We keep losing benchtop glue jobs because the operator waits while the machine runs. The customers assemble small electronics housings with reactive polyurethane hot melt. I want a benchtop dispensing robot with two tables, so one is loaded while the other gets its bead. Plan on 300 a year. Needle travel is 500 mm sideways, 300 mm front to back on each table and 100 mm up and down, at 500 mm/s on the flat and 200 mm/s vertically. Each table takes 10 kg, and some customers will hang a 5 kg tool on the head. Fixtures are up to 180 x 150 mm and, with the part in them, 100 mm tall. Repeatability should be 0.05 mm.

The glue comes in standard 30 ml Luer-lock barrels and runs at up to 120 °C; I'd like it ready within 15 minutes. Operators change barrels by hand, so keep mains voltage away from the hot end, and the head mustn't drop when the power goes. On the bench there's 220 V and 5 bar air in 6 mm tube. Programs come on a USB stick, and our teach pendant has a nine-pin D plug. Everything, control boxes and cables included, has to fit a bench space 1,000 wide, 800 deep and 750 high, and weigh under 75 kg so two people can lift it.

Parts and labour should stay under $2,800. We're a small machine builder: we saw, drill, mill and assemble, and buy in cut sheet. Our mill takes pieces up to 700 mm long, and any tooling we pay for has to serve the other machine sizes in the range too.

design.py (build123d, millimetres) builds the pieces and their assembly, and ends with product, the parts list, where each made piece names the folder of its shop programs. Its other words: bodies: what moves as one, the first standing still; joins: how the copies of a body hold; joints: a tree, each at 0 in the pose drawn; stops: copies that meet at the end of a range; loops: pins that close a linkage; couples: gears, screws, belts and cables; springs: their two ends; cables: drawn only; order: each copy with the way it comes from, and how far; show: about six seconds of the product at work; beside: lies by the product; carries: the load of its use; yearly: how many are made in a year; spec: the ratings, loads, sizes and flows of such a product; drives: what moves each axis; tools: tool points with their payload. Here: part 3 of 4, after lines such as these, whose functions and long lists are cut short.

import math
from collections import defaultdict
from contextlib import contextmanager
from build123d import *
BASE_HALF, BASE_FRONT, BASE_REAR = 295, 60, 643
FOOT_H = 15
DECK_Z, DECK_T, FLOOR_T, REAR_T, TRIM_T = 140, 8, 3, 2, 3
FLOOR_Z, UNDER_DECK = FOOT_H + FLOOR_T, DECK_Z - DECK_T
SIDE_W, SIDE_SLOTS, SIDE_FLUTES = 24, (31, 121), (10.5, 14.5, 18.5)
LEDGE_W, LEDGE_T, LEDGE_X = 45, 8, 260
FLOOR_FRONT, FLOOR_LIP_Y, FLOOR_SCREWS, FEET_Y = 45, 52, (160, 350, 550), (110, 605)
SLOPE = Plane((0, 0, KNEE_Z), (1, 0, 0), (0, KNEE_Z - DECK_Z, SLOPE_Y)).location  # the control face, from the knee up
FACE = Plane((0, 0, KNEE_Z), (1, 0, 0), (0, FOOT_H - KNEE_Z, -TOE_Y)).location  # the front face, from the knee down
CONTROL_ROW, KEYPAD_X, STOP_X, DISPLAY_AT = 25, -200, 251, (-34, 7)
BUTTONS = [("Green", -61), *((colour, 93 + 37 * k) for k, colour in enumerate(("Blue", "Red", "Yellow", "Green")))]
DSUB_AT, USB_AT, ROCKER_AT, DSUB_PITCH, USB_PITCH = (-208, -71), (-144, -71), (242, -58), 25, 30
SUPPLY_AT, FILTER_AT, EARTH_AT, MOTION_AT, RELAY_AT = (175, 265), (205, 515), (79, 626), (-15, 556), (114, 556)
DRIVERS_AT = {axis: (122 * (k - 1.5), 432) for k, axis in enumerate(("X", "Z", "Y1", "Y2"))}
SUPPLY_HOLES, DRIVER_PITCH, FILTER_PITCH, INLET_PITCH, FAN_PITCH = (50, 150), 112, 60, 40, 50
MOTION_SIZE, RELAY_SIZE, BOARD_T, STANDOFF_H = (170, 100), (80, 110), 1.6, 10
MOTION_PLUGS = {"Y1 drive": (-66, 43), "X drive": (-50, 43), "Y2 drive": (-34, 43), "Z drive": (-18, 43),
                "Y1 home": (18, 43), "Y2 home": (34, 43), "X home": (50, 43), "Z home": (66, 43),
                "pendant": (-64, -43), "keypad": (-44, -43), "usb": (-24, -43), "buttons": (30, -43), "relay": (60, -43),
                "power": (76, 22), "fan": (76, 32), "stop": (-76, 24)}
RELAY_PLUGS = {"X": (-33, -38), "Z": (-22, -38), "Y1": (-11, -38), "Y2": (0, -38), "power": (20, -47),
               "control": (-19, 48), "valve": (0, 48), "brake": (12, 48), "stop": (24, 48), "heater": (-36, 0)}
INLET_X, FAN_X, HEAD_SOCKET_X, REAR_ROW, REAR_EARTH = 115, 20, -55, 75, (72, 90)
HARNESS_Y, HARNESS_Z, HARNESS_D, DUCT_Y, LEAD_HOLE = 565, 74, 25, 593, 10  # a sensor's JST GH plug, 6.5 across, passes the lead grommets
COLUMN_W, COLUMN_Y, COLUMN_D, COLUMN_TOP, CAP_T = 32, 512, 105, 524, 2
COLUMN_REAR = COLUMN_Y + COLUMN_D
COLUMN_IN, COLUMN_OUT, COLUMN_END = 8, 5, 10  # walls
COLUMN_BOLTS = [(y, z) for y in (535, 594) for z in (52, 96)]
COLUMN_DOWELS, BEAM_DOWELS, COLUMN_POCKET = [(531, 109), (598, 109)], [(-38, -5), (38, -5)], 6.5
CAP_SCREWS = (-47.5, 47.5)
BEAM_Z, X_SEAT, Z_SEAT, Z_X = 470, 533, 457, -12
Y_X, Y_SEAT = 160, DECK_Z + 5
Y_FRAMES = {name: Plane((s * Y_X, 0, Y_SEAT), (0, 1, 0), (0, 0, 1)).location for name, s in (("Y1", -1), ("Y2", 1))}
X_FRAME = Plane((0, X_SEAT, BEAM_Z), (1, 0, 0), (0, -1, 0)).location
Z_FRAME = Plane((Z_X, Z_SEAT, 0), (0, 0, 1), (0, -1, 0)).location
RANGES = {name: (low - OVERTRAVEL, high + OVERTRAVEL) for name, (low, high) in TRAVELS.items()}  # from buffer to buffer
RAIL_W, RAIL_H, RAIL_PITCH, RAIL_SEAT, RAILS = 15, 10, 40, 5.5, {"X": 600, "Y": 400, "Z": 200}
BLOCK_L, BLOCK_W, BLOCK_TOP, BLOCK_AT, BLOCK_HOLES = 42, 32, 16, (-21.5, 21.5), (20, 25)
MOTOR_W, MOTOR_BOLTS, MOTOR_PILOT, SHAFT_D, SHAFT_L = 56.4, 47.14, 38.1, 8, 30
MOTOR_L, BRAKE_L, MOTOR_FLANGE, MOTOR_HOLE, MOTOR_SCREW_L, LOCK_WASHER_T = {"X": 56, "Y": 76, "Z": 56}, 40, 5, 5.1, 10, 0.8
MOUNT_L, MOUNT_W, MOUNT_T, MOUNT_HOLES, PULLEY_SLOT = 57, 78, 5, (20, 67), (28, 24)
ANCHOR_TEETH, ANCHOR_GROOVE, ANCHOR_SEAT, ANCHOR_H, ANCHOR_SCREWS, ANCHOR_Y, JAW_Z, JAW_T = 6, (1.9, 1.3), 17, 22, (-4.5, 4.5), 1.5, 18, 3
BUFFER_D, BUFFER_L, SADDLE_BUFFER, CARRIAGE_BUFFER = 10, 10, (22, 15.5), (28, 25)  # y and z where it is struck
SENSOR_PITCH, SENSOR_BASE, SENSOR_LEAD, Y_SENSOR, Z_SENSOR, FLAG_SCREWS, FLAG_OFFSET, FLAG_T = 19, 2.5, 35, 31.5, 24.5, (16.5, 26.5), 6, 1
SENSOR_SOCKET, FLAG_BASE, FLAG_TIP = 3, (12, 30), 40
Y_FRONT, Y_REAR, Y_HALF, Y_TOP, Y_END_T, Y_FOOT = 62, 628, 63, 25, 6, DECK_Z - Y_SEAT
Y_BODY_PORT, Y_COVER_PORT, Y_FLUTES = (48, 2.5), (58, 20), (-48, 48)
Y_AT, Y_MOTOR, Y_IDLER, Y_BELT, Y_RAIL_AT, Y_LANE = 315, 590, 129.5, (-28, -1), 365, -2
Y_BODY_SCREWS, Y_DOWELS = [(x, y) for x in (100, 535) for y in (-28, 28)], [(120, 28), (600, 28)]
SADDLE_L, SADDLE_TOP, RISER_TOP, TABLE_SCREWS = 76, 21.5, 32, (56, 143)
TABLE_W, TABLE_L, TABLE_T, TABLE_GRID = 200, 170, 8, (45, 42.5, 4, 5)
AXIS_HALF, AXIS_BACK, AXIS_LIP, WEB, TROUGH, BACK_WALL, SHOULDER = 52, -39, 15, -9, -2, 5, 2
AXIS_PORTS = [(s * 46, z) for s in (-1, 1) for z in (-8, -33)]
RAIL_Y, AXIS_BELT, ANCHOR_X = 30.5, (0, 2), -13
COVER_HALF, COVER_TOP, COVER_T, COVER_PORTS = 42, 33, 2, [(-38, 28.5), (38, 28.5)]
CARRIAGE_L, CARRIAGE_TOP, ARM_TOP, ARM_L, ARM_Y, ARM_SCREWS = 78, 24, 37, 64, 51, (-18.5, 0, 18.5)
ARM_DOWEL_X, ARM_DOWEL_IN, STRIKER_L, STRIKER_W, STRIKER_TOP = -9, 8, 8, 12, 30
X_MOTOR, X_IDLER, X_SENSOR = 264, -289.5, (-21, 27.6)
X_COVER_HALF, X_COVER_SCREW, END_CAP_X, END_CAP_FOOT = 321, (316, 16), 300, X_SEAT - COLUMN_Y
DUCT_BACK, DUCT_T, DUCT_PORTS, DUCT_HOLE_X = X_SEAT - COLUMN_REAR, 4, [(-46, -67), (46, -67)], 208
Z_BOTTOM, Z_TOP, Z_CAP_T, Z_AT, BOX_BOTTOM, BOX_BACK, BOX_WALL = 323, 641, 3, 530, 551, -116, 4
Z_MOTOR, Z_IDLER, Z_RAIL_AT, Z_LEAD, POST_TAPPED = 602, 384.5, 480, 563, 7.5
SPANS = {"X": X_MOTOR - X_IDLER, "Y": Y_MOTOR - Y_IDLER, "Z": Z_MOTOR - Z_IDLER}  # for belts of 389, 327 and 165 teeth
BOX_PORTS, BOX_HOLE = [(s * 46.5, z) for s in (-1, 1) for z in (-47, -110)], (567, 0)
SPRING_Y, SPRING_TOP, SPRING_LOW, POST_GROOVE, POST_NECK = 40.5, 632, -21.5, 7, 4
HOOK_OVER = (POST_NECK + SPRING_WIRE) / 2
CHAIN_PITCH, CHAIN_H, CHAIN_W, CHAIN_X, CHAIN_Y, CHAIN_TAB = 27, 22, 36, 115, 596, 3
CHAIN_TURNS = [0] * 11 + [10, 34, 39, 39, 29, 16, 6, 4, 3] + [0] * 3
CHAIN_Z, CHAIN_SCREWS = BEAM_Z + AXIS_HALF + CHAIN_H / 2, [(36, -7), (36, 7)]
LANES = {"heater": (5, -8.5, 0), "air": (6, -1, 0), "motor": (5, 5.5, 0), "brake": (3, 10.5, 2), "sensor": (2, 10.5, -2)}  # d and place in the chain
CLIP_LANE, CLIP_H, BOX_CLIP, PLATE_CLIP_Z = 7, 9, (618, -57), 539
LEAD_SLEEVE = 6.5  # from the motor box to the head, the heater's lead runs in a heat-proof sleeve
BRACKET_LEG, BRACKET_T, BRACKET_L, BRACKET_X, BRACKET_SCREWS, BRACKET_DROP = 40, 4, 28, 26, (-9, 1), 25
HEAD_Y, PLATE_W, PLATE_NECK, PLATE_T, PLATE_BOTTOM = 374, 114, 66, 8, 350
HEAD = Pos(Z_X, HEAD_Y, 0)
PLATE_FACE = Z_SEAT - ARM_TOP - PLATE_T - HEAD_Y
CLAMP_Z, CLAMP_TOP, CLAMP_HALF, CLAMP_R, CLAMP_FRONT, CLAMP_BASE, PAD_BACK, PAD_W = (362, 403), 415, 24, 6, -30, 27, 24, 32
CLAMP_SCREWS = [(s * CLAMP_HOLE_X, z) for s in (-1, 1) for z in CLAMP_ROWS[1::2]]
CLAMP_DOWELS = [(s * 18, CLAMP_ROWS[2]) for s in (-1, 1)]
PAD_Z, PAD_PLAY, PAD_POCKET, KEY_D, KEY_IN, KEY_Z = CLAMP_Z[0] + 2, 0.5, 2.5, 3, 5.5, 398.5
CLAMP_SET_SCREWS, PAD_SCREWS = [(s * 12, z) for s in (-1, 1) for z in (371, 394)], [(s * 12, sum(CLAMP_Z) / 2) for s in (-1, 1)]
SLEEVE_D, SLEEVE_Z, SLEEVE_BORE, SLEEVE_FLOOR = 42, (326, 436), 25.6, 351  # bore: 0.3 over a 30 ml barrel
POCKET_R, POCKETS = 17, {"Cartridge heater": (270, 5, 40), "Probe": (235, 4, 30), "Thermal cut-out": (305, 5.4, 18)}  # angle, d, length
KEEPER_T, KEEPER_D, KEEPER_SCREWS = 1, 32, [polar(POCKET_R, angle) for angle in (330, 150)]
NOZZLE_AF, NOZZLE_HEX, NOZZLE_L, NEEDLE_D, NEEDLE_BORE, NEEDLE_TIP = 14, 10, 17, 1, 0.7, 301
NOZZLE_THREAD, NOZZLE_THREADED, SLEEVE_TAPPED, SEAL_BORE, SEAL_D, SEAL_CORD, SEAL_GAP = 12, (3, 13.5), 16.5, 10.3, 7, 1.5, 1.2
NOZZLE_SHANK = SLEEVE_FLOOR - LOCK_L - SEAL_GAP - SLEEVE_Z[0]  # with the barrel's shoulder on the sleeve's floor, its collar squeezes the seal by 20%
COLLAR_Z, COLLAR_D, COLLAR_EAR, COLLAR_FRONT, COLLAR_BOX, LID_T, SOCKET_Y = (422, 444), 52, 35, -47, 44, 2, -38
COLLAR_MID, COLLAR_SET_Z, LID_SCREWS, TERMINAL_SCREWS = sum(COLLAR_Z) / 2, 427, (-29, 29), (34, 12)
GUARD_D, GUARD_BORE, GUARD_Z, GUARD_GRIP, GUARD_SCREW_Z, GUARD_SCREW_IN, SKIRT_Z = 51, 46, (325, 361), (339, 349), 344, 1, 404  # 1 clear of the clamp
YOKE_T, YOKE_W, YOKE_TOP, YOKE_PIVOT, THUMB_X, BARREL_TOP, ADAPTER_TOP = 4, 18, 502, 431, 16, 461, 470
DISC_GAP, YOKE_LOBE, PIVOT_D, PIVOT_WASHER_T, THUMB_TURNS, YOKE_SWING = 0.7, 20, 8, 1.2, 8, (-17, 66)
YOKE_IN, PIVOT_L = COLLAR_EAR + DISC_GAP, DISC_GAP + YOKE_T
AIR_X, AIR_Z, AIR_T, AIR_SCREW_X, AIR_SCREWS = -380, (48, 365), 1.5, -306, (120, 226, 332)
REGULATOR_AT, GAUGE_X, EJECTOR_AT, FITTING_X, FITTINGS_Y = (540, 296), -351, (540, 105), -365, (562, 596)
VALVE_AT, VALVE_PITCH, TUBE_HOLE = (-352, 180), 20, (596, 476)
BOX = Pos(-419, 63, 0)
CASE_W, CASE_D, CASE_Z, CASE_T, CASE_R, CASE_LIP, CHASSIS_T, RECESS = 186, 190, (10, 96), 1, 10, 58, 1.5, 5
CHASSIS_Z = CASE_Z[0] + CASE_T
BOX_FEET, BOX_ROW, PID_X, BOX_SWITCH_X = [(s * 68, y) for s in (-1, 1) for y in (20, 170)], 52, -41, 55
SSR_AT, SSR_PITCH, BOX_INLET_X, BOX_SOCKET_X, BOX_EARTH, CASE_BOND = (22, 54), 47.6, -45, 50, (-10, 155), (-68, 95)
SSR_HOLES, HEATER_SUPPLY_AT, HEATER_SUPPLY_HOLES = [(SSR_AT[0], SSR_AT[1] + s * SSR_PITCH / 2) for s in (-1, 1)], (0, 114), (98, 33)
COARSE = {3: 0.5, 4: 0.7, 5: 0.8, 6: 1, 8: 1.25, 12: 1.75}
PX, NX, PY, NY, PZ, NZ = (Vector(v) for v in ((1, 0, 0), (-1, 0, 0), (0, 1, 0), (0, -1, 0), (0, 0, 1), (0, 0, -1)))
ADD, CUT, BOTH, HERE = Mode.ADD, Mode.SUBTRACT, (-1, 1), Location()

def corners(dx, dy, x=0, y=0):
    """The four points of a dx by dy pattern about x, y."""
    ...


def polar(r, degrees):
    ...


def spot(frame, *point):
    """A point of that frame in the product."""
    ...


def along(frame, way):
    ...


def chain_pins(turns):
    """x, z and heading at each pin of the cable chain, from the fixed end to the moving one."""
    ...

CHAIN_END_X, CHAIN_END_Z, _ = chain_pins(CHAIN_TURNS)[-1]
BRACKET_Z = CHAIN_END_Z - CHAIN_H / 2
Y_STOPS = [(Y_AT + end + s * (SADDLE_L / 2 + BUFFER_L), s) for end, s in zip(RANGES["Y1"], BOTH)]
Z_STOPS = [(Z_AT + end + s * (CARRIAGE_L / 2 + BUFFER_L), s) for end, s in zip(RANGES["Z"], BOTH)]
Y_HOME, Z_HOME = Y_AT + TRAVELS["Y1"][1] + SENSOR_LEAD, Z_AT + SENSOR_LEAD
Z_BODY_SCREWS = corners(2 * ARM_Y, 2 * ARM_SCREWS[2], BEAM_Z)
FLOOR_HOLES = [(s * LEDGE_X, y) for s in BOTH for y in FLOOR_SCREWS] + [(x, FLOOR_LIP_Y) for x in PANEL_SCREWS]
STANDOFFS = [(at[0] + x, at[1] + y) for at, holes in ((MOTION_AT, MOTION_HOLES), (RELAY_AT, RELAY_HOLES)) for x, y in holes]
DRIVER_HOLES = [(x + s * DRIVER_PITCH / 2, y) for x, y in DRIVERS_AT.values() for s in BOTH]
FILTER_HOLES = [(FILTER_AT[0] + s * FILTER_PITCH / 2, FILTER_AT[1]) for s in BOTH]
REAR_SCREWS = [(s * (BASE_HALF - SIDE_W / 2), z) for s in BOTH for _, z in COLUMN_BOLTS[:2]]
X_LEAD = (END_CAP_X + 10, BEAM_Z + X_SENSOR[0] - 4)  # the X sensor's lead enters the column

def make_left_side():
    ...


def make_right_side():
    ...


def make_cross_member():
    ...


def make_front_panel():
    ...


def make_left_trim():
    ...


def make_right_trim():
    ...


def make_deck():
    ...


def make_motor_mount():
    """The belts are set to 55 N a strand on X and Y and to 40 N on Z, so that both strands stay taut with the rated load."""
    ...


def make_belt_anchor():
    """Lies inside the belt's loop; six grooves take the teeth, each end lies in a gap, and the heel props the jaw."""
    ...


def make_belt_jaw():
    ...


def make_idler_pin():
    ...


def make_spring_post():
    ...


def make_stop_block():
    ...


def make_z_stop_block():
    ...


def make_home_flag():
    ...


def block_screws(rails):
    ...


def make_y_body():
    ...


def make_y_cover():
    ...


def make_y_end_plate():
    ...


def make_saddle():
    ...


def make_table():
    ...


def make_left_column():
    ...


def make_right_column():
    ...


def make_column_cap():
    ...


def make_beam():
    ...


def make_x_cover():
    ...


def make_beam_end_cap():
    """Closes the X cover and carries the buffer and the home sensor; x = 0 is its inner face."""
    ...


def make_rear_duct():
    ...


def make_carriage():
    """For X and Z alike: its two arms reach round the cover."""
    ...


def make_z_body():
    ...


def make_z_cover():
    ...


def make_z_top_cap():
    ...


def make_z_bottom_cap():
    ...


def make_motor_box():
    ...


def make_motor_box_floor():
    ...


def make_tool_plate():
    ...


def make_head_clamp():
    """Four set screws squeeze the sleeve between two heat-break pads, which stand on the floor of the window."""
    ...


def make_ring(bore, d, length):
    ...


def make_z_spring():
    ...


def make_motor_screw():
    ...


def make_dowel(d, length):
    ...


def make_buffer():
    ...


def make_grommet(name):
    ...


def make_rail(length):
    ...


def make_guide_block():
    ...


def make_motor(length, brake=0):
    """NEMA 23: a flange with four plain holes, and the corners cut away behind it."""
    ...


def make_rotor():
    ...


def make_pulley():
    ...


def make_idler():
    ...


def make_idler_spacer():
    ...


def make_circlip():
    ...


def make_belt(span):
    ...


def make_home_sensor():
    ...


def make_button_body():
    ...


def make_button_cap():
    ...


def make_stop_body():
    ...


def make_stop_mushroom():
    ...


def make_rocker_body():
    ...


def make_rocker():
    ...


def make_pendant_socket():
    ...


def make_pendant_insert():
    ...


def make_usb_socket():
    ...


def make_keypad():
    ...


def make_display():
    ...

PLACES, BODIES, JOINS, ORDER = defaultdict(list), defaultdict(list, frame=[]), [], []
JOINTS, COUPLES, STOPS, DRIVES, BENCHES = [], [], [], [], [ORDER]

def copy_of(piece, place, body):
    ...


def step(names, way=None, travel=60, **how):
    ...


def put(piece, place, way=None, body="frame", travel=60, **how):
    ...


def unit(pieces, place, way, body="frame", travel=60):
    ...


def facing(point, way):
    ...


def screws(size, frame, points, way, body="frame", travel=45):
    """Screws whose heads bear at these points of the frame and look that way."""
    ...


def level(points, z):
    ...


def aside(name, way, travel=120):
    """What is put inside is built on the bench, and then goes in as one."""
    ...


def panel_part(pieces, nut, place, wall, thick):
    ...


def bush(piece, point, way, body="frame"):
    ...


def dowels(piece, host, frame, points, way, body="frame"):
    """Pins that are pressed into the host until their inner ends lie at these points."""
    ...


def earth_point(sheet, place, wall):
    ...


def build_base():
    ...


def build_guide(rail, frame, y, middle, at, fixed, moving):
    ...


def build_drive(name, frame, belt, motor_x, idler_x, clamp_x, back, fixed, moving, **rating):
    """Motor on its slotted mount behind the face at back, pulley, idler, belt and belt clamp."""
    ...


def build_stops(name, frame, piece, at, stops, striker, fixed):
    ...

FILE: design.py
def build_sensor(place, body):
    put("Home sensor", place, along(place, PZ), body)
    screws("Button M3x6", place, [(0, s * SENSOR_PITCH / 2, SENSOR_BASE) for s in BOTH], PZ, body)


def build_flag(place, body):
    put("Home flag", place, along(place, PZ), body)
    screws("Button M3x6", place, [(x, -FLAG_OFFSET, FLAG_T) for x in FLAG_SCREWS], PZ, body)


def underside(y):
    return Pos(0, y, BLOCK_TOP) * Rot(180, 0, 0)


def build_y(name):
    frame, moving = Y_FRAMES[name], f"{name} table"
    slide = frame * Pos(Y_AT, 0)
    dowels("Dowel", "Deck-1", frame, level(Y_DOWELS, -12.5), PZ)
    put("Y body", frame, PZ)
    screws("Button M5x10", frame, level(Y_BODY_SCREWS, Y_LANE), PZ)
    build_guide("Y", frame, 0, Y_RAIL_AT, Y_AT, "frame", moving)
    build_drive(name, frame, Y_BELT, Y_MOTOR, Y_IDLER, Y_AT, UNDER_DECK - Y_SEAT, "frame", moving, rated=105, peak=200, speed=500)
    bush("Y lead grommet", spot(frame, Y_HOME, Y_SENSOR, UNDER_DECK - Y_SEAT), NZ)
    build_sensor(frame * Pos(Y_HOME, Y_SENSOR), "frame")
    with aside(f"{name} saddle", PZ):
        saddle = put("Saddle", slide, None, moving)
        build_flag(slide * underside(Y_SENSOR), moving)
    screws("Cap M3x6", slide, level(block_screws([0]), SADDLE_TOP - 3), PZ, moving)
    screws("Cap M3x8", slide, [(x, Y_BELT[0] + ANCHOR_Y, SADDLE_TOP - 3) for x in ANCHOR_SCREWS], PZ, moving)
    build_stops(name, frame, "Stop block", SADDLE_BUFFER, Y_STOPS, saddle, "frame")
    ends = [frame * Pos(Y_FRONT, 0), frame * Pos(Y_REAR, 0) * Rot(0, 0, 180)]
    for end in ends:
        put("Y end plate", end, PZ)
        screws("Countersunk M4x16", end, [(0, s * Y_BODY_PORT[0], Y_BODY_PORT[1]) for s in BOTH], NX)
    put("Y cover", frame, PZ)
    for end in ends:
        screws("Countersunk M3x12", end, [(0, s * Y_COVER_PORT[0], Y_COVER_PORT[1]) for s in BOTH], NX)
    put("Table", slide * Pos(0, 0, RISER_TOP), PZ, moving)
    screws("Cap M4x12", slide, level(corners(*TABLE_SCREWS), RISER_TOP + TABLE_T - 4.5), PZ, moving)


def fasten_carriage(slide, rails, body):
    screws("Cap M3x8", slide, level(block_screws(rails), CARRIAGE_TOP - 3.5), PZ, body)
    screws("Cap M3x10", slide, [(ANCHOR_X + x, ANCHOR_Y, CARRIAGE_TOP) for x in ANCHOR_SCREWS], PZ, body)


def pin_carriage(slide, body):
    carriage = put("Carriage", slide, None, body)
    dowels("Dowel", carriage, slide, [(ARM_DOWEL_X, s * ARM_Y, ARM_TOP - ARM_DOWEL_IN) for s in BOTH], PZ, body)
    return carriage


def build_column(s, hand):
    dowels("Column dowel", f"{hand} side-1", HERE, [(s * (BASE_HALF - 9), y, z) for y, z in COLUMN_DOWELS], PX * s)
    put(f"{hand} column", Pos(s * BASE_HALF, 0, 0), PX * s)
    screws("Cap M8x25", HERE, [(s * (BASE_HALF + COLUMN_IN), y, z) for y, z in COLUMN_BOLTS], PX * s, travel=60)
    bush("Harness grommet", (s * (BASE_HALF - SIDE_W), HARNESS_Y, HARNESS_Z), NX * s)


def build_bridge():
    """The beam is pushed onto the left column, and the right column onto base and beam; dowels set X square to the tables."""
    frame, slide, moving = X_FRAME, X_FRAME * Pos(Z_X, 0), "Z unit"
    bolt_beam = lambda s: screws("Cap M6x20", frame, [(s * (BASE_HALF + COLUMN_IN), y, z) for y, z in AXIS_PORTS], PX * s, travel=60)
    build_column(-1, "Left")
    bush("Duct grommet", (-BASE_HALF, DUCT_Y, BEAM_Z), PX)
    for y, z in (TUBE_HOLE, (HARNESS_Y, HARNESS_Z)):
        bush("Tube grommet", (-BASE_HALF - COLUMN_W, y, z), NX)
    with aside("X axis", PX):
        beam = put("Beam", frame)
        for s in BOTH:
            dowels("Dowel", beam, frame, [(s * (BASE_HALF - 6.5), y, z) for y, z in BEAM_DOWELS], PX * s)
        for s in BOTH:
            build_guide("X", frame, s * RAIL_Y, 0, Z_X, "frame", moving)
        build_drive("X", frame, AXIS_BELT, X_MOTOR, X_IDLER, Z_X + ANCHOR_X, WEB, "frame", moving, rated=65, peak=125, speed=500)
        with aside("X slider", NY):
            carriage = pin_carriage(slide, moving)
        fasten_carriage(slide, [-RAIL_Y, RAIL_Y], moving)
        build_flag(slide * Pos(0, X_SENSOR[0], CARRIAGE_TOP), moving)
    bolt_beam(-1)
    build_column(1, "Right")
    bolt_beam(1)
    bush("X lead grommet", (X_LEAD[0], COLUMN_Y, X_LEAD[1]), NY)
    put("Rear duct", frame, PY)
    for s, end in zip(BOTH, RANGES["X"]):
        screws("Cap M5x20", frame, [(s * (BASE_HALF + COLUMN_IN), y, z) for y, z in DUCT_PORTS], PX * s, travel=60)
        top = Pos(s * (BASE_HALF + COLUMN_W / 2), COLUMN_Y + COLUMN_D / 2, COLUMN_TOP)
        put("Column cap", top, PZ)
        screws("Button M3x8", top, [(0, y, CAP_T) for y in CAP_SCREWS], PZ)
        cap = frame * Rot(0, 0, 90 - 90 * s) * Pos(END_CAP_X, 0)
        with aside(f"X stop at {end}", NY):
            put("Beam end cap", cap)
            if s > 0:
                build_sensor(cap * Pos(0, *X_SENSOR) * Rot(0, -90, 0), "frame")
            STOPS.append({"joint": "X", "at": end, "between": [carriage, put("Buffer", cap * facing((0, *CARRIAGE_BUFFER), NX), NX * s)]})
        screws("Cap M4x12", frame, [(s * X_COVER_SCREW[0], 0, COVER_TOP - COVER_T - 4.5)], PZ)
    put("X cover", frame, NY)
    screws("Button M4x20", frame, level(corners(2 * X_COVER_SCREW[0], 2 * X_COVER_SCREW[1]), COVER_TOP), PZ)


def build_z():
    frame, slide, fixed, moving = Z_FRAME, Z_FRAME * Pos(Z_AT, 0), "Z unit", "head"
    put("Z body", frame, NY, fixed)
    screws("Cap M5x14", frame, level(Z_BODY_SCREWS, AXIS_BACK + BACK_WALL), PZ, fixed, 70)
    build_guide("Z", frame, -RAIL_Y, Z_RAIL_AT, Z_AT, fixed, moving)
    build_drive("Z", frame, AXIS_BELT, Z_MOTOR, Z_IDLER, Z_AT + ANCHOR_X, WEB, fixed, moving, rated=90, peak=125, speed=200, brake=True)
    bush("Z lead grommet", spot(frame, Z_LEAD, Z_SENSOR, AXIS_BACK), PY, fixed)
    build_sensor(frame * Pos(Z_HOME, Z_SENSOR), fixed)
    put("Spring post", frame * Pos(SPRING_TOP, SPRING_Y, SHOULDER), NY, fixed)
    # The spring is hooked to the slider on the bench; its free eye then lies in the open above the carriage, and is drawn over the top post.
    with aside("Z slider", NY):
        carriage = pin_carriage(slide, moving)
        build_flag(slide * underside(Z_SENSOR), moving)
        put("Spring post", slide * facing((SPRING_LOW, SPRING_Y, BLOCK_TOP), NZ), PY, moving)
        put("Z spring", frame * Plane((SPRING_TOP + HOOK_OVER, SPRING_Y, SHOULDER + POST_GROOVE), PY, NX).location, PY, fixed)
    fasten_carriage(slide, [-RAIL_Y], moving)
    build_stops("Z", frame, "Z stop block", CARRIAGE_BUFFER, Z_STOPS, carriage, fixed)
    with aside("motor box", PY):
        put("Motor box", frame, None, fixed)
        bush("Box grommet", spot(frame, *BOX_HOLE, BOX_BACK), PY, fixed)
        put("Motor box floor", frame * Pos(BOX_BOTTOM, 0), NZ, fixed)
        screws("Button M3x8", frame, [(BOX_BOTTOM - CAP_T, y, z) for y, z in BOX_PORTS], NX, fixed)
        put("Z top cap", frame * Pos(Z_TOP, 0), PZ, fixed)
        screws("Countersunk M3x10", frame, [(Z_TOP + Z_CAP_T, y, z) for y, z in BOX_PORTS], PX, fixed)
    put("Z bottom cap", frame * Pos(Z_BOTTOM, 0), NZ, fixed)
    put("Z cover", frame, NY, fixed)
    for x, way in ((Z_TOP + Z_CAP_T, PX), (Z_BOTTOM - Z_CAP_T, NX)):
        screws("Countersunk M3x10", frame, [(x, y, z) for y, z in AXIS_PORTS + COVER_PORTS], way, fixed)

def build_head():
    body, (low, high) = "head", COLLAR_Z
    plate = put("Tool plate", HEAD, NY, body)
    screws("Cap M5x12", HEAD, [(s * ARM_Y, PLATE_FACE + 5, Z_AT + z) for s in BOTH for z in ARM_SCREWS], NY, body)
    dowels("Dowel", plate, HEAD, [(x, PLATE_FACE + 5, z) for x, z in CLAMP_DOWELS], NY, body)
    with aside("head clamp", NY):
        put("Head clamp", HEAD, None, body)
        put("Heat break", HEAD * Pos(0, 0, PAD_Z), PZ, body)
        screws("Cap M3x10", HEAD, [(x, PLATE_FACE - 9, z) for x, z in PAD_SCREWS], PY, body)
    screws("Cap M4x12", HEAD, [(x, CLAMP_BASE + 6, z) for x, z in CLAMP_SCREWS], NY, body)
    put("Heat break", HEAD * Pos(0, 0, PAD_Z) * Rot(0, 0, 180), PZ, body)
    with aside("heater", PZ, 140):
        sleeve = put("Heater sleeve", HEAD * Pos(0, 0, SLEEVE_Z[0]), None, body)
        dowels("Sleeve pin", sleeve, HEAD, [(0, SLEEVE_D / 2 - KEY_IN, KEY_Z)], PY, body)
        for name, (angle, _, _) in POCKETS.items():
            put(name, HEAD * Pos(*polar(POCKET_R, angle), SLEEVE_Z[1]), PZ, body)
        put("Keeper ring", HEAD * Pos(0, 0, SLEEVE_Z[1]), PZ, body)
        screws("Button M3x6", HEAD, level(KEEPER_SCREWS, SLEEVE_Z[1] + KEEPER_T), PZ, body)
        put("Collar", HEAD, PZ, body)
        screws("Set M4x5", HEAD, [(0, SLEEVE_D / 2 + 5, COLLAR_SET_Z)], PY, body)
        put("Round socket", HEAD * facing((0, SOCKET_Y, low), NZ), NZ, body)
        put("Terminal lid", HEAD * Pos(0, COLLAR_FRONT, COLLAR_MID), NY, body)
        screws("Button M3x8", HEAD, [(x, COLLAR_FRONT - LID_T, z) for x, z in corners(*TERMINAL_SCREWS, 0, COLLAR_MID)], NY, body)
        put("Collar lid", HEAD * Pos(0, 0, high), PZ, body)
        screws("Button M3x8", HEAD, [(x, 0, high + LID_T) for x in LID_SCREWS], PZ, body)
    screws("Set M5x8", HEAD, [(x, PAD_POCKET - PAD_BACK - 8, z) for x, z in CLAMP_SET_SCREWS], NY, body)
    put("Sleeve guard", HEAD, NZ, body)
    screws("Set M4x5", HEAD, [(GUARD_SCREW_IN - SLEEVE_D / 2 - 5, 0, GUARD_SCREW_Z)], NX, body)
    with aside("nozzle", NZ, 60):
        nozzle = put("Nozzle", HEAD * Pos(0, 0, SLEEVE_Z[0]), None, body)
        JOINS.append([put("Needle", HEAD * Pos(0, 0, NEEDLE_TIP), NZ, body), nozzle, "solder"])  # silver solder
        put("Nozzle seal", HEAD * Pos(0, 0, SLEEVE_Z[0] + NOZZLE_SHANK + SEAL_GAP / 2), PZ, body)
    top = HEAD * Pos(0, 0, BARREL_TOP)
    with aside("syringe", PZ, 150):
        barrel, _ = step([copy_of("Barrel", HEAD * Pos(0, 0, SLEEVE_FLOOR), body), copy_of("Piston", top * Pos(0, 0, -42), body)])
        BENCHES.append([])
        put("Air adapter", top, None, body)
        put("O-ring", top * Pos(0, 0, -7.65), NZ, body)
        ORDER.append({"group": "adapter", "steps": BENCHES.pop()})
        step(["@adapter"], PZ, turn={"at": top.position, "axis": PZ, "angle": 90})
    put("Yoke", HEAD, PZ, "yoke", 90)
    thumbs = {"left thumb screw": -1, "right thumb screw": 1}
    JOINTS.append({"name": "yoke", "type": "hinge", "on": body, "moves": "yoke", "at": spot(HEAD, 0, 0, YOKE_PIVOT), "axis": PX, "range": YOKE_SWING,
                   "after": dict.fromkeys(thumbs, 360 * THUMB_TURNS), "holds_by": ["Disc spring-1", "Yoke-1"]})
    for name, s in thumbs.items():
        pivot, tip = HEAD * facing((s * COLLAR_EAR, 0, YOKE_PIVOT), PX * s), HEAD * Pos(s * THUMB_X, 0, ADAPTER_TOP)
        put("Disc spring", pivot, NY, body)
        put("Pivot bush", pivot, PX * s, body)
        put("Washer M5", pivot * Pos(0, 0, PIVOT_L), PX * s, body)
        screws("Cap M5x25", pivot, [(0, 0, PIVOT_L + PIVOT_WASHER_T)], PZ, body)
        unit(["Thumb screw", "Thumb knob"], tip, PZ, name)
        JOINTS.append({"name": name, "type": "screw", "on": "yoke", "moves": name, "at": tip.position, "axis": PZ, "pitch": COARSE[3],
                       "range": [0, 360 * (YOKE_TOP + 1 - ADAPTER_TOP) / COARSE[3]], "comes_out": True})
    put("Round plug", HEAD * facing((0, SOCKET_Y, low), NZ), NZ, body)


LINKS = [Pos(x, CHAIN_Y, z) * Rot(0, -heading, 0) for x, z, heading in chain_pins(CHAIN_TURNS)]
CLIPS = {"Z unit": Plane(spot(Z_FRAME, BOX_CLIP[0], -AXIS_HALF, BOX_CLIP[1]), PY, PX).location,
         "head": Plane(spot(HEAD, PLATE_W / 2, PLATE_FACE + PLATE_T / 2, PLATE_CLIP_Z), PY, PX).location}


def build_chain():
    bracket = Pos(BRACKET_X, Z_SEAT - BOX_BACK, BRACKET_Z)
    put("Chain bracket", bracket * Rot(-90, 0, 0), PY, "Z unit")
    screws("Button M4x8", bracket, [(x, BRACKET_T, -BRACKET_DROP) for x in BRACKET_SCREWS], PY, "Z unit")
    start = Pos(CHAIN_X, CHAIN_Y, CHAIN_Z)
    step([copy_of("Chain fixed end", start * Rot(0, 0, 180), "frame"), copy_of("Chain grip", start, "frame")], PZ)
    for k, (place, turn) in enumerate(zip(LINKS, CHAIN_TURNS), 1):
        put("Chain link", place, None, f"link {k}", in_place="opened")
        JOINTS.append({"name": f"link {k}", "type": "hinge", "on": f"link {k - 1}" if k > 1 else "frame", "moves": f"link {k}",
                       "at": place.position, "axis": PY, "range": [-turn - (2 if k > 1 else 0), 42 - turn], "limp": True})
    step([copy_of(piece, LINKS[-1], "Z unit") for piece in ("Chain moving end", "Chain grip")], in_place="opened")
    for place, body in ((start, "frame"), (LINKS[-1], "Z unit")):
        screws("Button M4x8", place, level(CHAIN_SCREWS, CHAIN_TAB - CHAIN_H / 2), PZ, body)
    for body, place in CLIPS.items():
        put("Cable clip", place, PX, body)
        screws("Cap M3x10", place, [(0, 0, CLIP_H - 4)], PZ, body)


def build_air_box():
    on_side = lambda y, z: Plane((AIR_X, y, z), (0, 0, 1), (-1, 0, 0)).location
    with aside("air box", NX):
        put("Air box", Pos(AIR_X, 0, 0))
        for y in FITTINGS_Y:
            panel_part(["Bulkhead fitting"], "Panel nut M12", Pos(FITTING_X, y, AIR_Z[1]), AIR_T, 3)
        unit(["Regulator", "Regulator knob"], on_side(*REGULATOR_AT), PX, travel=130)
        put("Regulator nut", on_side(*REGULATOR_AT), NX)
        dial = Plane((GAUGE_X, COLUMN_Y - AIR_T, REGULATOR_AT[1]), (1, 0, 0), (0, -1, 0)).location
        step([copy_of("Gauge", dial, "frame"), copy_of("Gauge dial", dial, "frame"), copy_of("Gauge pointer", dial * Rot(0, 0, 225), "frame")], NY)
        put("Ejector", on_side(*EJECTOR_AT), PX, travel=130)
        put("Panel nut M10", on_side(*EJECTOR_AT), NX)
        put("Solenoid valve", Pos(VALVE_AT[0], COLUMN_REAR, VALVE_AT[1]), PX, travel=90)
        screws("Button M3x8", HERE, [(VALVE_AT[0], COLUMN_REAR + AIR_T, VALVE_AT[1] + s * VALVE_PITCH / 2) for s in BOTH], PY)
    for y, way in ((COLUMN_Y - AIR_T, NY), (COLUMN_REAR + AIR_T, PY)):
        step([copy_of("Washer M4", facing((AIR_SCREW_X, y, z), way), "frame") for z in AIR_SCREWS], way)
        screws("Button M4x10", Pos(way * 0.8), [(AIR_SCREW_X, y, z) for z in AIR_SCREWS], way)


BOARD_Z, HEATER_SUPPLY = FOOT_H + STANDOFF_H, Pos(*HEATER_SUPPLY_AT, CHASSIS_Z + STANDOFF_H)
REARWARD = Rot(0, 0, 180)  # the terminals of supply and drivers face the rear opening
REAR = Plane((0, BASE_REAR + REAR_T, REAR_ROW), (-1, 0, 0), (0, 1, 0)).location
REAR_STUD = Plane((REAR_EARTH[0], BASE_REAR + REAR_T, REAR_EARTH[1]), NZ, NY).location
BOX_FRONT = BOX * Plane((0, RECESS, BOX_ROW), (1, 0, 0), (0, -1, 0)).location
BOX_REAR = BOX * Plane((0, CASE_D - RECESS, BOX_ROW), (-1, 0, 0), (0, 1, 0)).location


def build_sockets(inlet, wall, inlet_x, socket_x, thick):
    ears = [(s * INLET_PITCH / 2 - inlet_x, 0) for s in BOTH]
    put(inlet, wall * Pos(-inlet_x, 0), along(wall, PZ))
    screws("Button M3x8", wall, level(ears, 3), PZ)
    step([copy_of("Nut M3", wall * facing(p, NZ), "frame") for p in level(ears, -thick)], along(wall, NZ))
    panel_part(["Round socket"], "Panel nut M12", wall * Pos(-socket_x, 0), thick, 3)
    put("Round plug", wall * Pos(-socket_x, 0), along(wall, PZ))


def build_electrics():
    with aside("electrics", NZ):
        floor = put("Floor", Pos(0, 0, FOOT_H))
        for x, y in STANDOFFS:
            JOINS.append([put("Standoff", Pos(x, y, FOOT_H), NZ), floor, "press"])  # self-clinching
        earth_point(floor, Pos(*EARTH_AT, FOOT_H), FLOOR_T)
        unit(["Power supply", "Supply terminals"], Pos(*SUPPLY_AT, FLOOR_Z) * REARWARD, PZ)
        screws("Button M4x6", HERE, level(corners(*SUPPLY_HOLES, *SUPPLY_AT), FOOT_H), NZ)  # 3 mm deep, clear of the supply's board
        unit(["Mains filter", "Filter terminals"], Pos(*FILTER_AT, FLOOR_Z), PZ)
        for at in DRIVERS_AT.values():
            put("Stepper driver", Pos(*at, FLOOR_Z) * REARWARD, PZ)
        screws("Button M3x6", HERE, level(FILTER_HOLES, FLOOR_Z + 1) + level(DRIVER_HOLES, FLOOR_Z + 3), PZ)
        put("Motion board", Pos(*MOTION_AT, BOARD_Z), PZ)
        put("Relay board", Pos(*RELAY_AT, BOARD_Z), PZ)
        screws("Button M3x6", HERE, level(STANDOFFS, BOARD_Z + BOARD_T), PZ)
    screws("Button M4x10", HERE, level(FLOOR_HOLES, FOOT_H), NZ)
    step([copy_of("Foot", Pos(s * LEDGE_X, y, FOOT_H), "frame") for s in BOTH for y in FEET_Y], NZ)
    with aside("rear panel", PY):
        earth_point(put("Rear panel", Pos(0, BASE_REAR, 0)), REAR_STUD, REAR_T)
        build_sockets("Mains inlet", REAR, INLET_X, HEAD_SOCKET_X, REAR_T)
        fan = REAR * Pos(-FAN_X, 0, -REAR_T) * Rot(180, 0, 0)
        put("Fan", fan, NY)
        screws("Button M4x35", fan, level(corners(FAN_PITCH, FAN_PITCH), -REAR_T), NZ)
        for piece, z in (("Toothed washer", 25), ("Nut M4", 25.8)):
            step([copy_of(piece, fan * Pos(x, y, z), "frame") for x, y in corners(FAN_PITCH, FAN_PITCH)], NY)
    screws("Button M5x10", HERE, [(x, BASE_REAR + REAR_T, z) for x, z in REAR_SCREWS], PY)


def build_temperature_box():
    front = along(BOX, NY)
    with aside("temperature box", NX):
        chassis = put("Temperature chassis", BOX)
        floor = CHASSIS_Z + CHASSIS_T
        for x, y in [*BOX_FEET, CASE_BOND]:
            JOINS.append([put("Clinch nut", BOX * Pos(x, y, floor), PZ, travel=90), chassis, "press"])  # self-clinching
        for x, y in SSR_HOLES:
            JOINS.append([put("Clinch nut", BOX * facing((x, y, CHASSIS_Z), NZ), NZ), chassis, "press"])
        for x, y in corners(*HEATER_SUPPLY_HOLES, *HEATER_SUPPLY_AT):
            JOINS.append([put("Standoff", BOX * Pos(x, y, CHASSIS_Z), NZ), chassis, "press"])
        earth_point(chassis, BOX * Pos(*BOX_EARTH, CHASSIS_Z), CHASSIS_T)
        panel_part(["Heat switch body", "Heat switch button"], "Button nut", BOX_FRONT * Pos(BOX_SWITCH_X, 0), CHASSIS_T, 5)
        build_sockets("Box inlet", BOX_REAR, BOX_INLET_X, BOX_SOCKET_X, CHASSIS_T)
        controller, _ = unit(["Controller", "Controller display"], BOX_FRONT * Pos(PID_X, 0), front, travel=100)
        clip = put("Controller clip", BOX_FRONT * Pos(PID_X, 0, -CHASSIS_T), None, path=[tuple(front * -62), (0, 0, 90)])
        JOINS.append([clip, controller, "clamp"])
        put("Heater supply", BOX * HEATER_SUPPLY, PZ, travel=90)
        screws("Button M3x8", BOX * HEATER_SUPPLY, level(corners(*HEATER_SUPPLY_HOLES), 3), PZ, travel=90)
        put("Solid-state relay", BOX * Pos(*SSR_AT, floor), PZ, travel=90)
        screws("Button M4x8", BOX, level(SSR_HOLES, floor + 3), PZ, travel=90)
        put("Temperature case", BOX, front, travel=220)
        step([copy_of("Box foot", BOX * Pos(x, y, CASE_Z[0]), "frame") for x, y in BOX_FEET], NZ)
        screws("Button M4x10", BOX, level(BOX_FEET, CASE_Z[0] - 4), NZ)
        put("Toothed washer", BOX * facing((*CASE_BOND, CASE_Z[0]), NZ), NZ)  # earths the case through its paint
        screws("Button M4x6", BOX, level([CASE_BOND], CASE_Z[0] - 0.8), NZ)


build_base()
build_y("Y1")
build_y("Y2")
build_bridge()
build_z()
build_head()
build_chain()
build_air_box()
build_electrics()
build_temperature_box()


# ---------------------------------------------------------------- cables and tubes
def laid(d, points, body="frame"):
    """Straight runs from point to point, with bends of 3.3 diameters' radius."""
    points = [Vector(p) for p in points]
    ways = [(b - a).normalized() for a, b in zip(points, points[1:])]
    through = [[body, points[0], ways[0]]]
    for corner, before, after in zip(points[1:], ways, ways[1:]):
        leg = max(3.3 * d * math.tan(math.radians(before.get_angle(after)) / 2), 2)
        through += [[body, corner - before * leg, before], [body, corner + after * leg, after]]
    return [*through, [body, points[-1], ways[-1]]]


def hung(body, *points):
    return [[body, Vector(p), Vector(way).normalized()] for p, way in points]


def cable(d, finish, *runs):
    return {"d": d, "finish": finish, "through": [point for run in runs for point in run]}


def over(point, z):
    return point[0], point[1], z


def lead(d, colour, *points, body="frame"):
    return cable(d, f"{colour} plastic", laid(d, points, body))


def arch(d, colour, a, b, z):
    return lead(d, colour, a, over(tuple(a), z), over(tuple(b), z), b)


def motion(plug, dx=0, dy=0):
    return MOTION_AT[0] + MOTION_PLUGS[plug][0] + dx, MOTION_AT[1] + MOTION_PLUGS[plug][1] + dy, BOARD_Z + BOARD_T


def relay(plug, dx=0):
    return RELAY_AT[0] + RELAY_PLUGS[plug][0] + dx, RELAY_AT[1] + RELAY_PLUGS[plug][1], BOARD_Z + BOARD_T


def driver(axis, plug):
    return DRIVERS_AT[axis][0] + {"signal": 30, "power": -5, "motor": -30}[plug], DRIVERS_AT[axis][1] + 44.5, FLOOR_Z + 20


def supply(terminal):
    """Terminals 0 to 8: three times +24 V, three times 0 V, earth, neutral, live."""
    return SUPPLY_AT[0] + 9.5 * (terminal - 4), SUPPLY_AT[1] + 100, FLOOR_Z + 18


def up_the_column(dy, dz):
    """From inside the base up the left column into the duct; dy, dz is the cable's place in the bundle."""
    x, low, high = -BASE_HALF - 20 + dz / 2, (HARNESS_Y + dy, HARNESS_Z + dz), (DUCT_Y + dy, BEAM_Z + dz)
    return [(-225 + dy, 505, low[1]), (-225 + dy, *low), (x, *low), (x, *high)]


def through_the_chain(lane, before, after):
    """Along the duct, up through its slot, through every link, and on from the chain's moving end."""
    d, dy, dz = LANES[lane]
    y, turn_x = CHAIN_Y + dy, DUCT_HOLE_X + 8
    fixed = laid(d, [*before, (turn_x, y, before[-1][2]), (turn_x, y, CHAIN_Z + dz), (CHAIN_X + CHAIN_PITCH / 2, y, CHAIN_Z + dz)])
    links = [[f"link {k}", spot(link, CHAIN_PITCH / 2, dy, -dz), along(link, PX)] for k, link in enumerate(LINKS[:-1], 1)]
    return fixed + links + laid(d, [(CHAIN_END_X + CHAIN_PITCH / 2, y, CHAIN_END_Z - dz), (after[0][0], y, CHAIN_END_Z - dz), *after], "Z unit")


def bight(side, x):
    """From the clip on the motor box to the one on the tool plate; it hangs low enough for the whole Z stroke."""
    clip = lambda body: hung(body, *((spot(CLIPS[body], s * PLATE_T / 2, side * CLIP_LANE, CLIP_H / 2), NY) for s in (1, -1)))
    return (clip("Z unit") + hung("Z unit", ((56 + 3 * side, 487, 585 + side * CLIP_LANE), (0.6, 0, -1)))
            + hung("head", ((74 + 6 * side, 485, 525), NZ), ((63, 462, 490 + side * CLIP_LANE), (-0.5, -1, 0)), ((x, 442, 516 + side * CLIP_LANE), PZ)) + clip("head"))


def motor_socket(frame, x, y, back, kind):
    return spot(frame, x - MOTOR_W / 2 - 6, y, back - MOUNT_T - MOTOR_L[kind] + 8)


def mains_wires():
    wires, lug = [], (EARTH_AT[0] + 13, EARTH_AT[1], FLOOR_Z + 4)
    for s, colour in zip(BOTH, ("blue", "brown")):
        pin = spot(REAR, -INLET_X - 7 * s, 3, -28)
        tab = lambda row, z: spot(FACE * Pos(*ROCKER_AT), 6 * s, 5 * row, z)
        line, load = ((FILTER_AT[0] + 10 * s, FILTER_AT[1] + y, FLOOR_Z + 29) for y in (-20, 20))
        wires += [lead(2.5, colour, pin, (pin.X, 540, pin.Z), (244 + 3 * s, 500, 90), (244 + 3 * s, 150, 90), tab(1, -70), tab(1, -28)),
                  lead(2.5, colour, tab(-1, -28), tab(-1, -60), (244 + 3 * s, 150, 66), (244 + 3 * s, 440, 66), over(line, 66), line),
                  arch(2.5, colour, load, supply(7.5 + s / 2), 72)]
    pin, rear = spot(REAR, -INLET_X, 7, -28), spot(REAR_STUD, 13, 0, REAR_T + 4)
    return [*wires, lead(2.5, "green", pin, (pin.X, 595, pin.Z), (lug[0], 595, pin.Z), over(lug, pin.Z), lug), arch(2.5, "green", lug, supply(6), 72),
            lead(2.5, "green", rear, over(lug, rear.Z), lug)]


def base_cables():
    behind = lambda face, x, y, z, run=16: [spot(face, x, y, z), spot(face, x, y, z - run)]
    to_board = lambda d, start, plug, z: lead(d, "grey", *start, (start[-1].X, 100, z), over(plug, z), plug)
    fan = lambda s: [motion("fan", 0, s), over(motion("fan", 0, s), 102), (FAN_X + 18 - s, 600, 102), (FAN_X + 18 - s, BASE_REAR - 25, 102)]
    cables = [arch(3.5, "red", supply(0), relay("power", -2.5), 58), arch(3.5, "black", supply(3), relay("power", 2.5), 64),
              arch(2, "red", supply(1), motion("power", 0, -1.5), 88), arch(2, "black", supply(4), motion("power", 0, 1.5), 91),
              lead(2, "red", *fan(-1)), lead(2, "black", *fan(1)), arch(3.5, "grey", motion("relay"), relay("control"), 50),
              *(to_board(3.5, behind(SLOPE, STOP_X + dx, CONTROL_ROW, -36), plug, 84) for dx, plug in ((4, relay("stop")), (-4, motion("stop")))),
              to_board(3.5, behind(SLOPE, KEYPAD_X + DISPLAY_AT[0], CONTROL_ROW + DISPLAY_AT[1], -9, 47), motion("keypad"), 68),
              to_board(3.5, behind(FACE, *DSUB_AT, -8), motion("pendant"), 56), to_board(3.5, behind(FACE, *USB_AT, -26), motion("usb"), 56),
              *(to_board(1.4, behind(SLOPE, x + dx, CONTROL_ROW, -26), motion("buttons", 2 * (pin - 2.5)), 62 + 3 * k + dx / 4)
                for k, (_, x) in enumerate(BUTTONS) for dx, pin in ((-3, k), (3, 5)))]
    for k, axis in enumerate(DRIVERS_AT):
        cables += [arch(3.5, "grey", motion(f"{axis} drive"), driver(axis, "signal"), 51), arch(4, "red", relay(axis), driver(axis, "power"), 92 - 4 * k)]
    for axis, frame in Y_FRAMES.items():
        socket, start = motor_socket(frame, Y_MOTOR, Y_BELT[0], UNDER_DECK - Y_SEAT, "Y"), driver(axis, "motor")
        eye, plug = spot(frame, Y_HOME, Y_SENSOR, -SENSOR_SOCKET), motion(f"{axis} home")
        cables += [lead(5, "black", start, over(start, socket.Z), socket + NY * 35, socket),
                   lead(2, "grey", eye, (eye.X, eye.Y, 101), (plug[0], eye.Y, 101), over(plug, 101), plug)]
    eye, x, z = spot(X_FRAME, END_CAP_X + SENSOR_SOCKET, *X_SENSOR), X_LEAD[0], X_LEAD[1] + 2.4
    down = laid(2, [(x, COLUMN_Y, z), (x, HARNESS_Y, z), (x, HARNESS_Y, HARNESS_Z), (235, HARNESS_Y, HARNESS_Z), (235, 500, 95), over(motion("X home"), 95), motion("X home")])
    return [*cables, cable(2, "grey plastic", hung("frame", (eye, (1, 0, -0.3))), down)]


def bridge_cables():
    rise = lambda start, dy, dz: [start, over(start, HARNESS_Z + dz), *up_the_column(dy, dz)]
    into_box = lambda x, dy, dx, z: [(x, CHAIN_Y + dy, z), (Z_X + dx, CHAIN_Y + dy, z)]
    x_socket, z_socket = motor_socket(X_FRAME, X_MOTOR, 0, WEB, "X"), motor_socket(Z_FRAME, Z_MOTOR, 0, WEB, "Z") + Vector(0, 4, 2)
    eye, brake = spot(Z_FRAME, Z_HOME, Z_SENSOR, -SENSOR_SOCKET), (Z_X - 4, z_socket.Y + 24, Z_MOTOR - 27)
    return [lead(5, "black", *rise(driver("X", "motor"), -7, -3), (150, DUCT_Y - 12, BEAM_Z - 3), x_socket + NX * 12, x_socket),
            cable(5, "black plastic", through_the_chain("motor", rise(driver("Z", "motor"), -1, -6), [*into_box(60, 5.5, 0, z_socket.Z), z_socket])),
            cable(3, "black plastic", through_the_chain("brake", rise(relay("brake"), -7, 3), [*into_box(56, 10.5, -4, Z_HOME), over(brake, Z_HOME), brake])),
            cable(2, "black plastic", through_the_chain("sensor", rise(motion("Z home"), -3, 0), [*into_box(60, 10.5, 4, Z_HOME - 2), (Z_X + 4, 545, Z_HOME - 2), eye + PY * 55, eye]))]


def heater_cables():
    """The 24 V heater pair (0.5 mm2) and the Pt100 pair in one PUR chain cable: temperature box, rear socket, column, chain, head."""
    box_plug, rear_plug, inside = spot(BOX_REAR, -BOX_SOCKET_X, 0, 27), spot(REAR, -HEAD_SOCKET_X, 0, 27), spot(REAR, -HEAD_SOCKET_X, 0, -9)
    drop, back = spot(BOX_REAR, -BOX_SOCKET_X, 0, 52), rear_plug + PY * 25
    plug = spot(HEAD, 0, SOCKET_Y, COLLAR_Z[0] - 27)
    start = [inside, (inside.X, 505, inside.Z), *up_the_column(5.5, -2)]
    loop = hung("head", ((42, 370, 500), (-0.2, -0.5, -1)), ((32, 351, 448), (-0.25, -0.3, -1)), ((18, 343, 420), (-0.65, -0.35, -1)), ((3, 333, 392), NZ),
                ((13, 333, 358), NZ), ((-9, 333, 335), NX), ((-29, 333, 358), (0.1, 0, 1)), (plug, (0.25, 0, 1)))
    pin = lambda x: spot(HEAD, x, SOCKET_Y, COLLAR_Z[0] + 9)
    end = lambda name, side: spot(HEAD, *polar(POCKET_R, POCKETS[name][0] + 3 * side), SLEEVE_Z[1])
    pairs = [(pin(3.6), end("Thermal cut-out", 1)), (end("Thermal cut-out", -1), end("Cartridge heater", 1)), (end("Cartridge heater", -1), pin(0)),
             (pin(-1.8), end("Probe", 1)), (pin(-3.6), end("Probe", -1))]
    tails = [cable(1, "white silicone", laid(1, [a, over(tuple(a), 440), over(tuple(b), 440), b], "head")) for a, b in pairs]
    contact, plus_x = relay("heater"), inside.X + 4.2  # the heater's plus lead goes from the socket to K3 and back
    to_relay = lead(3, "grey", (plus_x, inside.Y, inside.Z), (plus_x, 609, inside.Z), (contact[0], 609, inside.Z), over(contact, inside.Z), contact)
    d = LANES["heater"][0]
    return [cable(d, "black rubber", laid(d, [box_plug, drop, over(tuple(drop), 4), (-200, drop.Y, 4), (back.X, 600, 4), over(tuple(back), 4), back, rear_plug])),
            cable(d, "black rubber", through_the_chain("heater", start, [(62.5, 565, CHAIN_END_Z)]), bight(1, 49), loop),
            cable(LEAD_SLEEVE, "black rubber", bight(1, 49), loop), to_relay, *tails]


def air_tubes():
    """Inlet, regulator, valve, outlet, head. Switched off, the valve vents the barrel into the ejector, which the regulator drives."""
    (x, z), y, (reg_y, reg_z), (outlet, inlet), top = VALVE_AT, COLUMN_REAR - 22, REGULATOR_AT, FITTINGS_Y, AIR_Z[1]
    ejector, nipple = (AIR_X + 16, EJECTOR_AT[0], EJECTOR_AT[1] + 24), spot(HEAD, 0, 0, BARREL_TOP + 31)
    outside = hung("frame", ((FITTING_X, outlet, top + 18), PZ), ((FITTING_X + 5, outlet + 18, 440), (0.25, 0.4, 1)))
    duct = through_the_chain("air", [(-BASE_HALF - COLUMN_W - 2, *TUBE_HOLE)], [(69, 570, CHAIN_END_Z - 8)]) + bight(-1, 56)
    return [lead(6, "blue", (FITTING_X, inlet, top - 18), (FITTING_X, inlet, 244), (GAUGE_X, reg_y, 244), (GAUGE_X, reg_y, reg_z - 30)),
            lead(6, "blue", (GAUGE_X, reg_y, reg_z + 30), (GAUGE_X, reg_y, 350), (-335, 578, 350), (-335, 578, 260), (x, y, 230), (x, y, z + 27)),
            lead(6, "blue", (x - 14, y, z + 27), (x - 14, y, 220), (-374, 568, 255), (-374, 568, 318), (FITTING_X, outlet, 336), (FITTING_X, outlet, top - 18)),
            cable(6, "blue plastic", hung("frame", ((x, y, z - 27), NZ), ((-345, 574, 125), NY), ((-338, 553, 146), PZ), ((-345, 532, 168), (-0.6, -1, 0)), (ejector, NZ))),
            lead(6, "blue", (GAUGE_X, reg_y + 30, reg_z), (GAUGE_X, 610, reg_z), (GAUGE_X, 610, 255), (-371, 610, 215), (-371, 610, EJECTOR_AT[1]),
                 (ejector[0], 578, EJECTOR_AT[1]), (ejector[0], EJECTOR_AT[0] + 22, EJECTOR_AT[1])),
            cable(6, "white plastic", outside, duct, hung("head", ((26, 390, 521), (-1, -0.2, -0.2)), ((-6, 382, 514), (-0.7, -0.6, -0.4)), (nipple + PZ * 10, NZ), (nipple, NZ))),
            *(lead(1.6, colour, (x + s, HARNESS_Y, z - 12), (x + s, HARNESS_Y, HARNESS_Z + s), (-235, HARNESS_Y, HARNESS_Z + s), (-235, 280, 94 + s),
                   over(relay("valve", 3 * s), 94 + s), relay("valve", 3 * s)) for s, colour in zip(BOTH, ("red", "black")))]


def temperature_wires():
    """Mains ends at the controller and the supply; only 24 V and the Pt100 pair reach the socket."""
    wire = lambda colour, *points: lead(1.6, colour, *(spot(BOX, *p) for p in points))
    inlet, back, switch, socket = CASE_D - RECESS - 28, RECESS + 60, RECESS + 26, CASE_D - RECESS - 9
    floor, z = CHASSIS_Z + CHASSIS_T, BOX_ROW
    live, neutral, sx, px, lug = BOX_INLET_X + 7, BOX_INLET_X - 7, BOX_SWITCH_X, BOX_SOCKET_X, (BOX_EARTH[0] + 13, BOX_EARTH[1], floor + 4)
    line_in, neutral_in, plus, minus = (tuple(spot(HEATER_SUPPLY, x, y, 20)) for x, y in corners(96, 8))
    control_plus, load, control_minus, feed = level(corners(28, 44, *SSR_AT), floor + 23)
    return [wire("brown", (live, inlet, z + 3), (live, 150, z + 3), (live, 138, 66), (0, 50, 66), (sx - 3, 45, z + 3), (sx - 3, switch, z + 3)),
            wire("brown", (sx + 3, switch, z), (sx + 3, 50, z), (sx + 3, 70, 74), over(line_in, 74), line_in),
            wire("brown", (sx, switch, z - 3), (sx, 52, z - 3), (-5, 52, z - 3), (-5, 80, z - 3), (PID_X + 15, 80, z - 3), (PID_X + 15, back, z - 3)),
            wire("blue", (neutral, inlet, z + 3), (neutral, back, z + 3)),
            wire("blue", (neutral, inlet, z + 2), (neutral, 146, z + 2), over(neutral_in, z), neutral_in),
            wire("red", plus, over(plus, 58), over(feed, 58), feed),
            wire("red", load, over(load, 62), (px, 145, 62), (px, 165, z + 3), (px, socket, z + 3)),
            wire("black", minus, over(minus, z + 2), (px - 3, 160, z + 2), (px - 3, socket, z + 2)),
            *(wire(colour, (PID_X + 5 * s, back, 70), (PID_X + 5 * s, 76 - 2 * s, 70), (-8 - 2 * s, 76 - 2 * s, 70), over(end, 70), end)
              for s, colour, end in ((1, "red", control_plus), (-1, "black", control_minus))),
            *(wire("white", (PID_X, back, 59 + dz), (PID_X, 90, 59 + dz), (0, 148, 59 + dz), (px + 3, 155, z + dz), (px + 3, socket, z + dz)) for dz in (-2, 0)),
            wire("green", (BOX_INLET_X, inlet, z + 7), (BOX_INLET_X, 140, z + 7), over(lug, z + 7), lug)]


FREE_LINK = 20  # follows from the others


def across(start, end, **others):
    """X moves by two chain pitches for each link that the bend rolls on; start and end count links."""
    count, moves = 3 * abs(end - start), []
    for k in range(1, count + 1):
        share = k / count
        shift, part = divmod(3 * start + (k if end > start else -k), 3)
        before, after = (CHAIN_TURNS[s:] + CHAIN_TURNS[:s] for s in (shift, shift + 1))
        rolled = [a + (b - a) * part / 3 for a, b in zip(before, after)]
        for _ in range(4):  # the free link keeps the moving end at its height
            pins = chain_pins(rolled)
            rolled[FREE_LINK - 1] += math.degrees((pins[-1][1] - CHAIN_END_Z) / (pins[-1][0] - pins[FREE_LINK - 1][0]))
        links = {f"link {k}": new - old for k, (new, old) in enumerate(zip(rolled, CHAIN_TURNS), 1) if k != FREE_LINK}
        moves.append({"move": {"X": chain_pins(rolled)[-1][0] - CHAIN_END_X, **links, **{axis: a + (b - a) * share for axis, (a, b) in others.items()}}, "seconds": 0.06, "steady": True})
    return moves


def go(seconds, **axes):
    return [{"move": axes, "seconds": seconds}]


SHOW = (across(0, -3, Y1=(0, 10), Y2=(0, -100)) + go(0.6, Z=-100) + go(0.4, Y1=110) + across(-3, -2) + go(0.4, Y1=10) + across(-2, -3) + go(0.4, Z=-50)
        + across(-3, 3, Y1=(10, -100), Y2=(-100, 110)) + go(0.4, Z=-100) + go(0.4, Y2=10) + across(3, 4) + go(0.4, Y2=110) + across(4, 3) + go(0.6, Z=0)
        + across(3, 0, Y1=(-100, 0), Y2=(110, 0)))


def copies(shape, piece):
    return [place * shape for place in PLACES[piece]]


if __name__ == "__main__":
    assembly = Compound(children=[
        *copies(make_left_side(), "Left side"),  # Left side
        *copies(make_cross_member(), "Cross member"),  # Cross member
        *copies(make_right_side(), "Right side"),  # Right side
        *copies(make_front_panel(), "Front panel"),  # Front panel
        *copies(make_button_body(), "Button body"),  # Button body
        *copies(make_button_cap(), "Green button"),  # Green button
        *copies(make_ring(16, 21, 5), "Button nut"),  # Button nut
        *copies(make_button_cap(), "Blue button"),  # Blue button
        *copies(make_button_cap(), "Red button"),  # Red button
        *copies(make_button_cap(), "Yellow button"),  # Yellow button
        *copies(make_stop_body(), "Stop body"),  # Stop body
        *copies(make_stop_mushroom(), "Stop mushroom"),  # Stop mushroom
        *copies(make_ring(22, 28, 5), "Stop nut"),  # Stop nut
        *copies(make_keypad(), "Keypad"),  # Keypad
        *copies(make_display(), "Keypad display"),  # Keypad display
        *copies(make_rocker_body(), "Rocker body"),  # Rocker body
        *copies(make_rocker(), "Rocker"),  # Rocker
        *copies(make_pendant_socket(), "Pendant socket"),  # Pendant socket
        *copies(make_pendant_insert(), "Pendant socket insert"),  # Pendant socket insert
        *copies(make_usb_socket(), "USB socket"),  # USB socket
        *copies(make_left_trim(), "Left trim"),  # Left trim
        *copies(make_right_trim(), "Right trim"),  # Right trim
        *copies(make_deck(), "Deck"),  # Deck
        *copies(make_dowel(4, 12), "Dowel"),  # Dowel
        *copies(make_dowel(6, 16), "Column dowel"),  # Column dowel
        *copies(make_dowel(KEY_D, 8), "Sleeve pin"),  # Sleeve pin
        *copies(make_y_body(), "Y body"),  # Y body
        *copies(make_rail(RAILS["Y"]), "Y rail"),  # Y rail
        *copies(make_guide_block(), "Guide block"),  # Guide block
        *copies(make_motor(MOTOR_L["Y"]), "Y motor"),  # Y motor
        *copies(make_rotor(), "Y motor rotor"),  # Y motor rotor
        *copies(make_motor_mount(), "Motor mount"),  # Motor mount
        *copies(make_motor_screw(), "Motor screw"),  # Motor screw
        *copies(make_pulley(), "Pulley"),  # Pulley
        *copies(make_idler_pin(), "Idler pin"),  # Idler pin
        *copies(make_idler(), "Idler"),  # Idler
        *copies(make_ring(7.3, 11, 5), "Bearing outer ring"),  # Bearing outer ring
        *copies(make_ring(5, 6.9, 5), "Bearing inner ring"),  # Bearing inner ring
        *copies(make_idler_spacer(), "Idler spacer"),  # Idler spacer
        *copies(make_circlip(), "Circlip"),  # Circlip
        *copies(make_belt(SPANS["Y"]), "Y belt"),  # Y belt
        *copies(make_belt_anchor(), "Belt anchor"),  # Belt anchor
        *copies(make_belt_jaw(), "Belt jaw"),  # Belt jaw
        *copies(make_stop_block(), "Stop block"),  # Stop block
        *copies(make_buffer(), "Buffer"),  # Buffer
        *copies(make_grommet("Y lead grommet"), "Y lead grommet"),  # Y lead grommet
        *copies(make_home_sensor(), "Home sensor"),  # Home sensor
        *copies(make_saddle(), "Saddle"),  # Saddle

        *copies(make_home_flag(), "Home flag"),  # Home flag
        *copies(make_y_end_plate(), "Y end plate"),  # Y end plate
        *copies(make_y_cover(), "Y cover"),  # Y cover
        *copies(make_table(), "Table"),  # Table
        *copies(make_left_column(), "Left column"),  # Left column
        *copies(make_grommet("Harness grommet"), "Harness grommet"),  # Harness grommet
        *copies(make_right_column(), "Right column"),  # Right column
        *copies(make_grommet("Duct grommet"), "Duct grommet"),  # Duct grommet
        *copies(make_grommet("X lead grommet"), "X lead grommet"),  # X lead grommet
        *copies(make_grommet("Tube grommet"), "Tube grommet"),  # Tube grommet
        *copies(make_beam(), "Beam"),  # Beam
        *copies(make_rail(RAILS["X"]), "X rail"),  # X rail
        *copies(make_motor(MOTOR_L["X"]), "X motor"),  # X motor
        *copies(make_rotor(), "X motor rotor"),  # X motor rotor
        *copies(make_belt(SPANS["X"]), "X belt"),  # X belt
        *copies(make_carriage(), "Carriage"),  # Carriage
        *copies(make_rear_duct(), "Rear duct"),  # Rear duct
        *copies(make_column_cap(), "Column cap"),  # Column cap
        *copies(make_beam_end_cap(), "Beam end cap"),  # Beam end cap
        *copies(make_x_cover(), "X cover"),  # X cover
        *copies(make_z_body(), "Z body"),  # Z body
        *copies(make_rail(RAILS["Z"]), "Z rail"),  # Z rail
        *copies(make_motor(MOTOR_L["Z"], BRAKE_L), "Z motor"),  # Z motor
        *copies(make_rotor(), "Z motor rotor"),  # Z motor rotor
        *copies(make_belt(SPANS["Z"]), "Z belt"),  # Z belt
        *copies(make_grommet("Z lead grommet"), "Z lead grommet"),  # Z lead grommet
        *copies(make_spring_post(), "Spring post"),  # Spring post
        *copies(make_z_spring(), "Z spring"),  # Z spring
        *copies(make_z_stop_block(), "Z stop block"),  # Z stop block
        *copies(make_motor_box(), "Motor box"),  # Motor box
        *copies(make_grommet("Box grommet"), "Box grommet"),  # Box grommet
        *copies(make_motor_box_floor(), "Motor box floor"),  # Motor box floor
        *copies(make_z_top_cap(), "Z top cap"),  # Z top cap
        *copies(make_z_bottom_cap(), "Z bottom cap"),  # Z bottom cap
        *copies(make_z_cover(), "Z cover"),  # Z cover
        *copies(make_tool_plate(), "Tool plate"),  # Tool plate
        *copies(make_head_clamp(), "Head clamp"),  # Head clamp
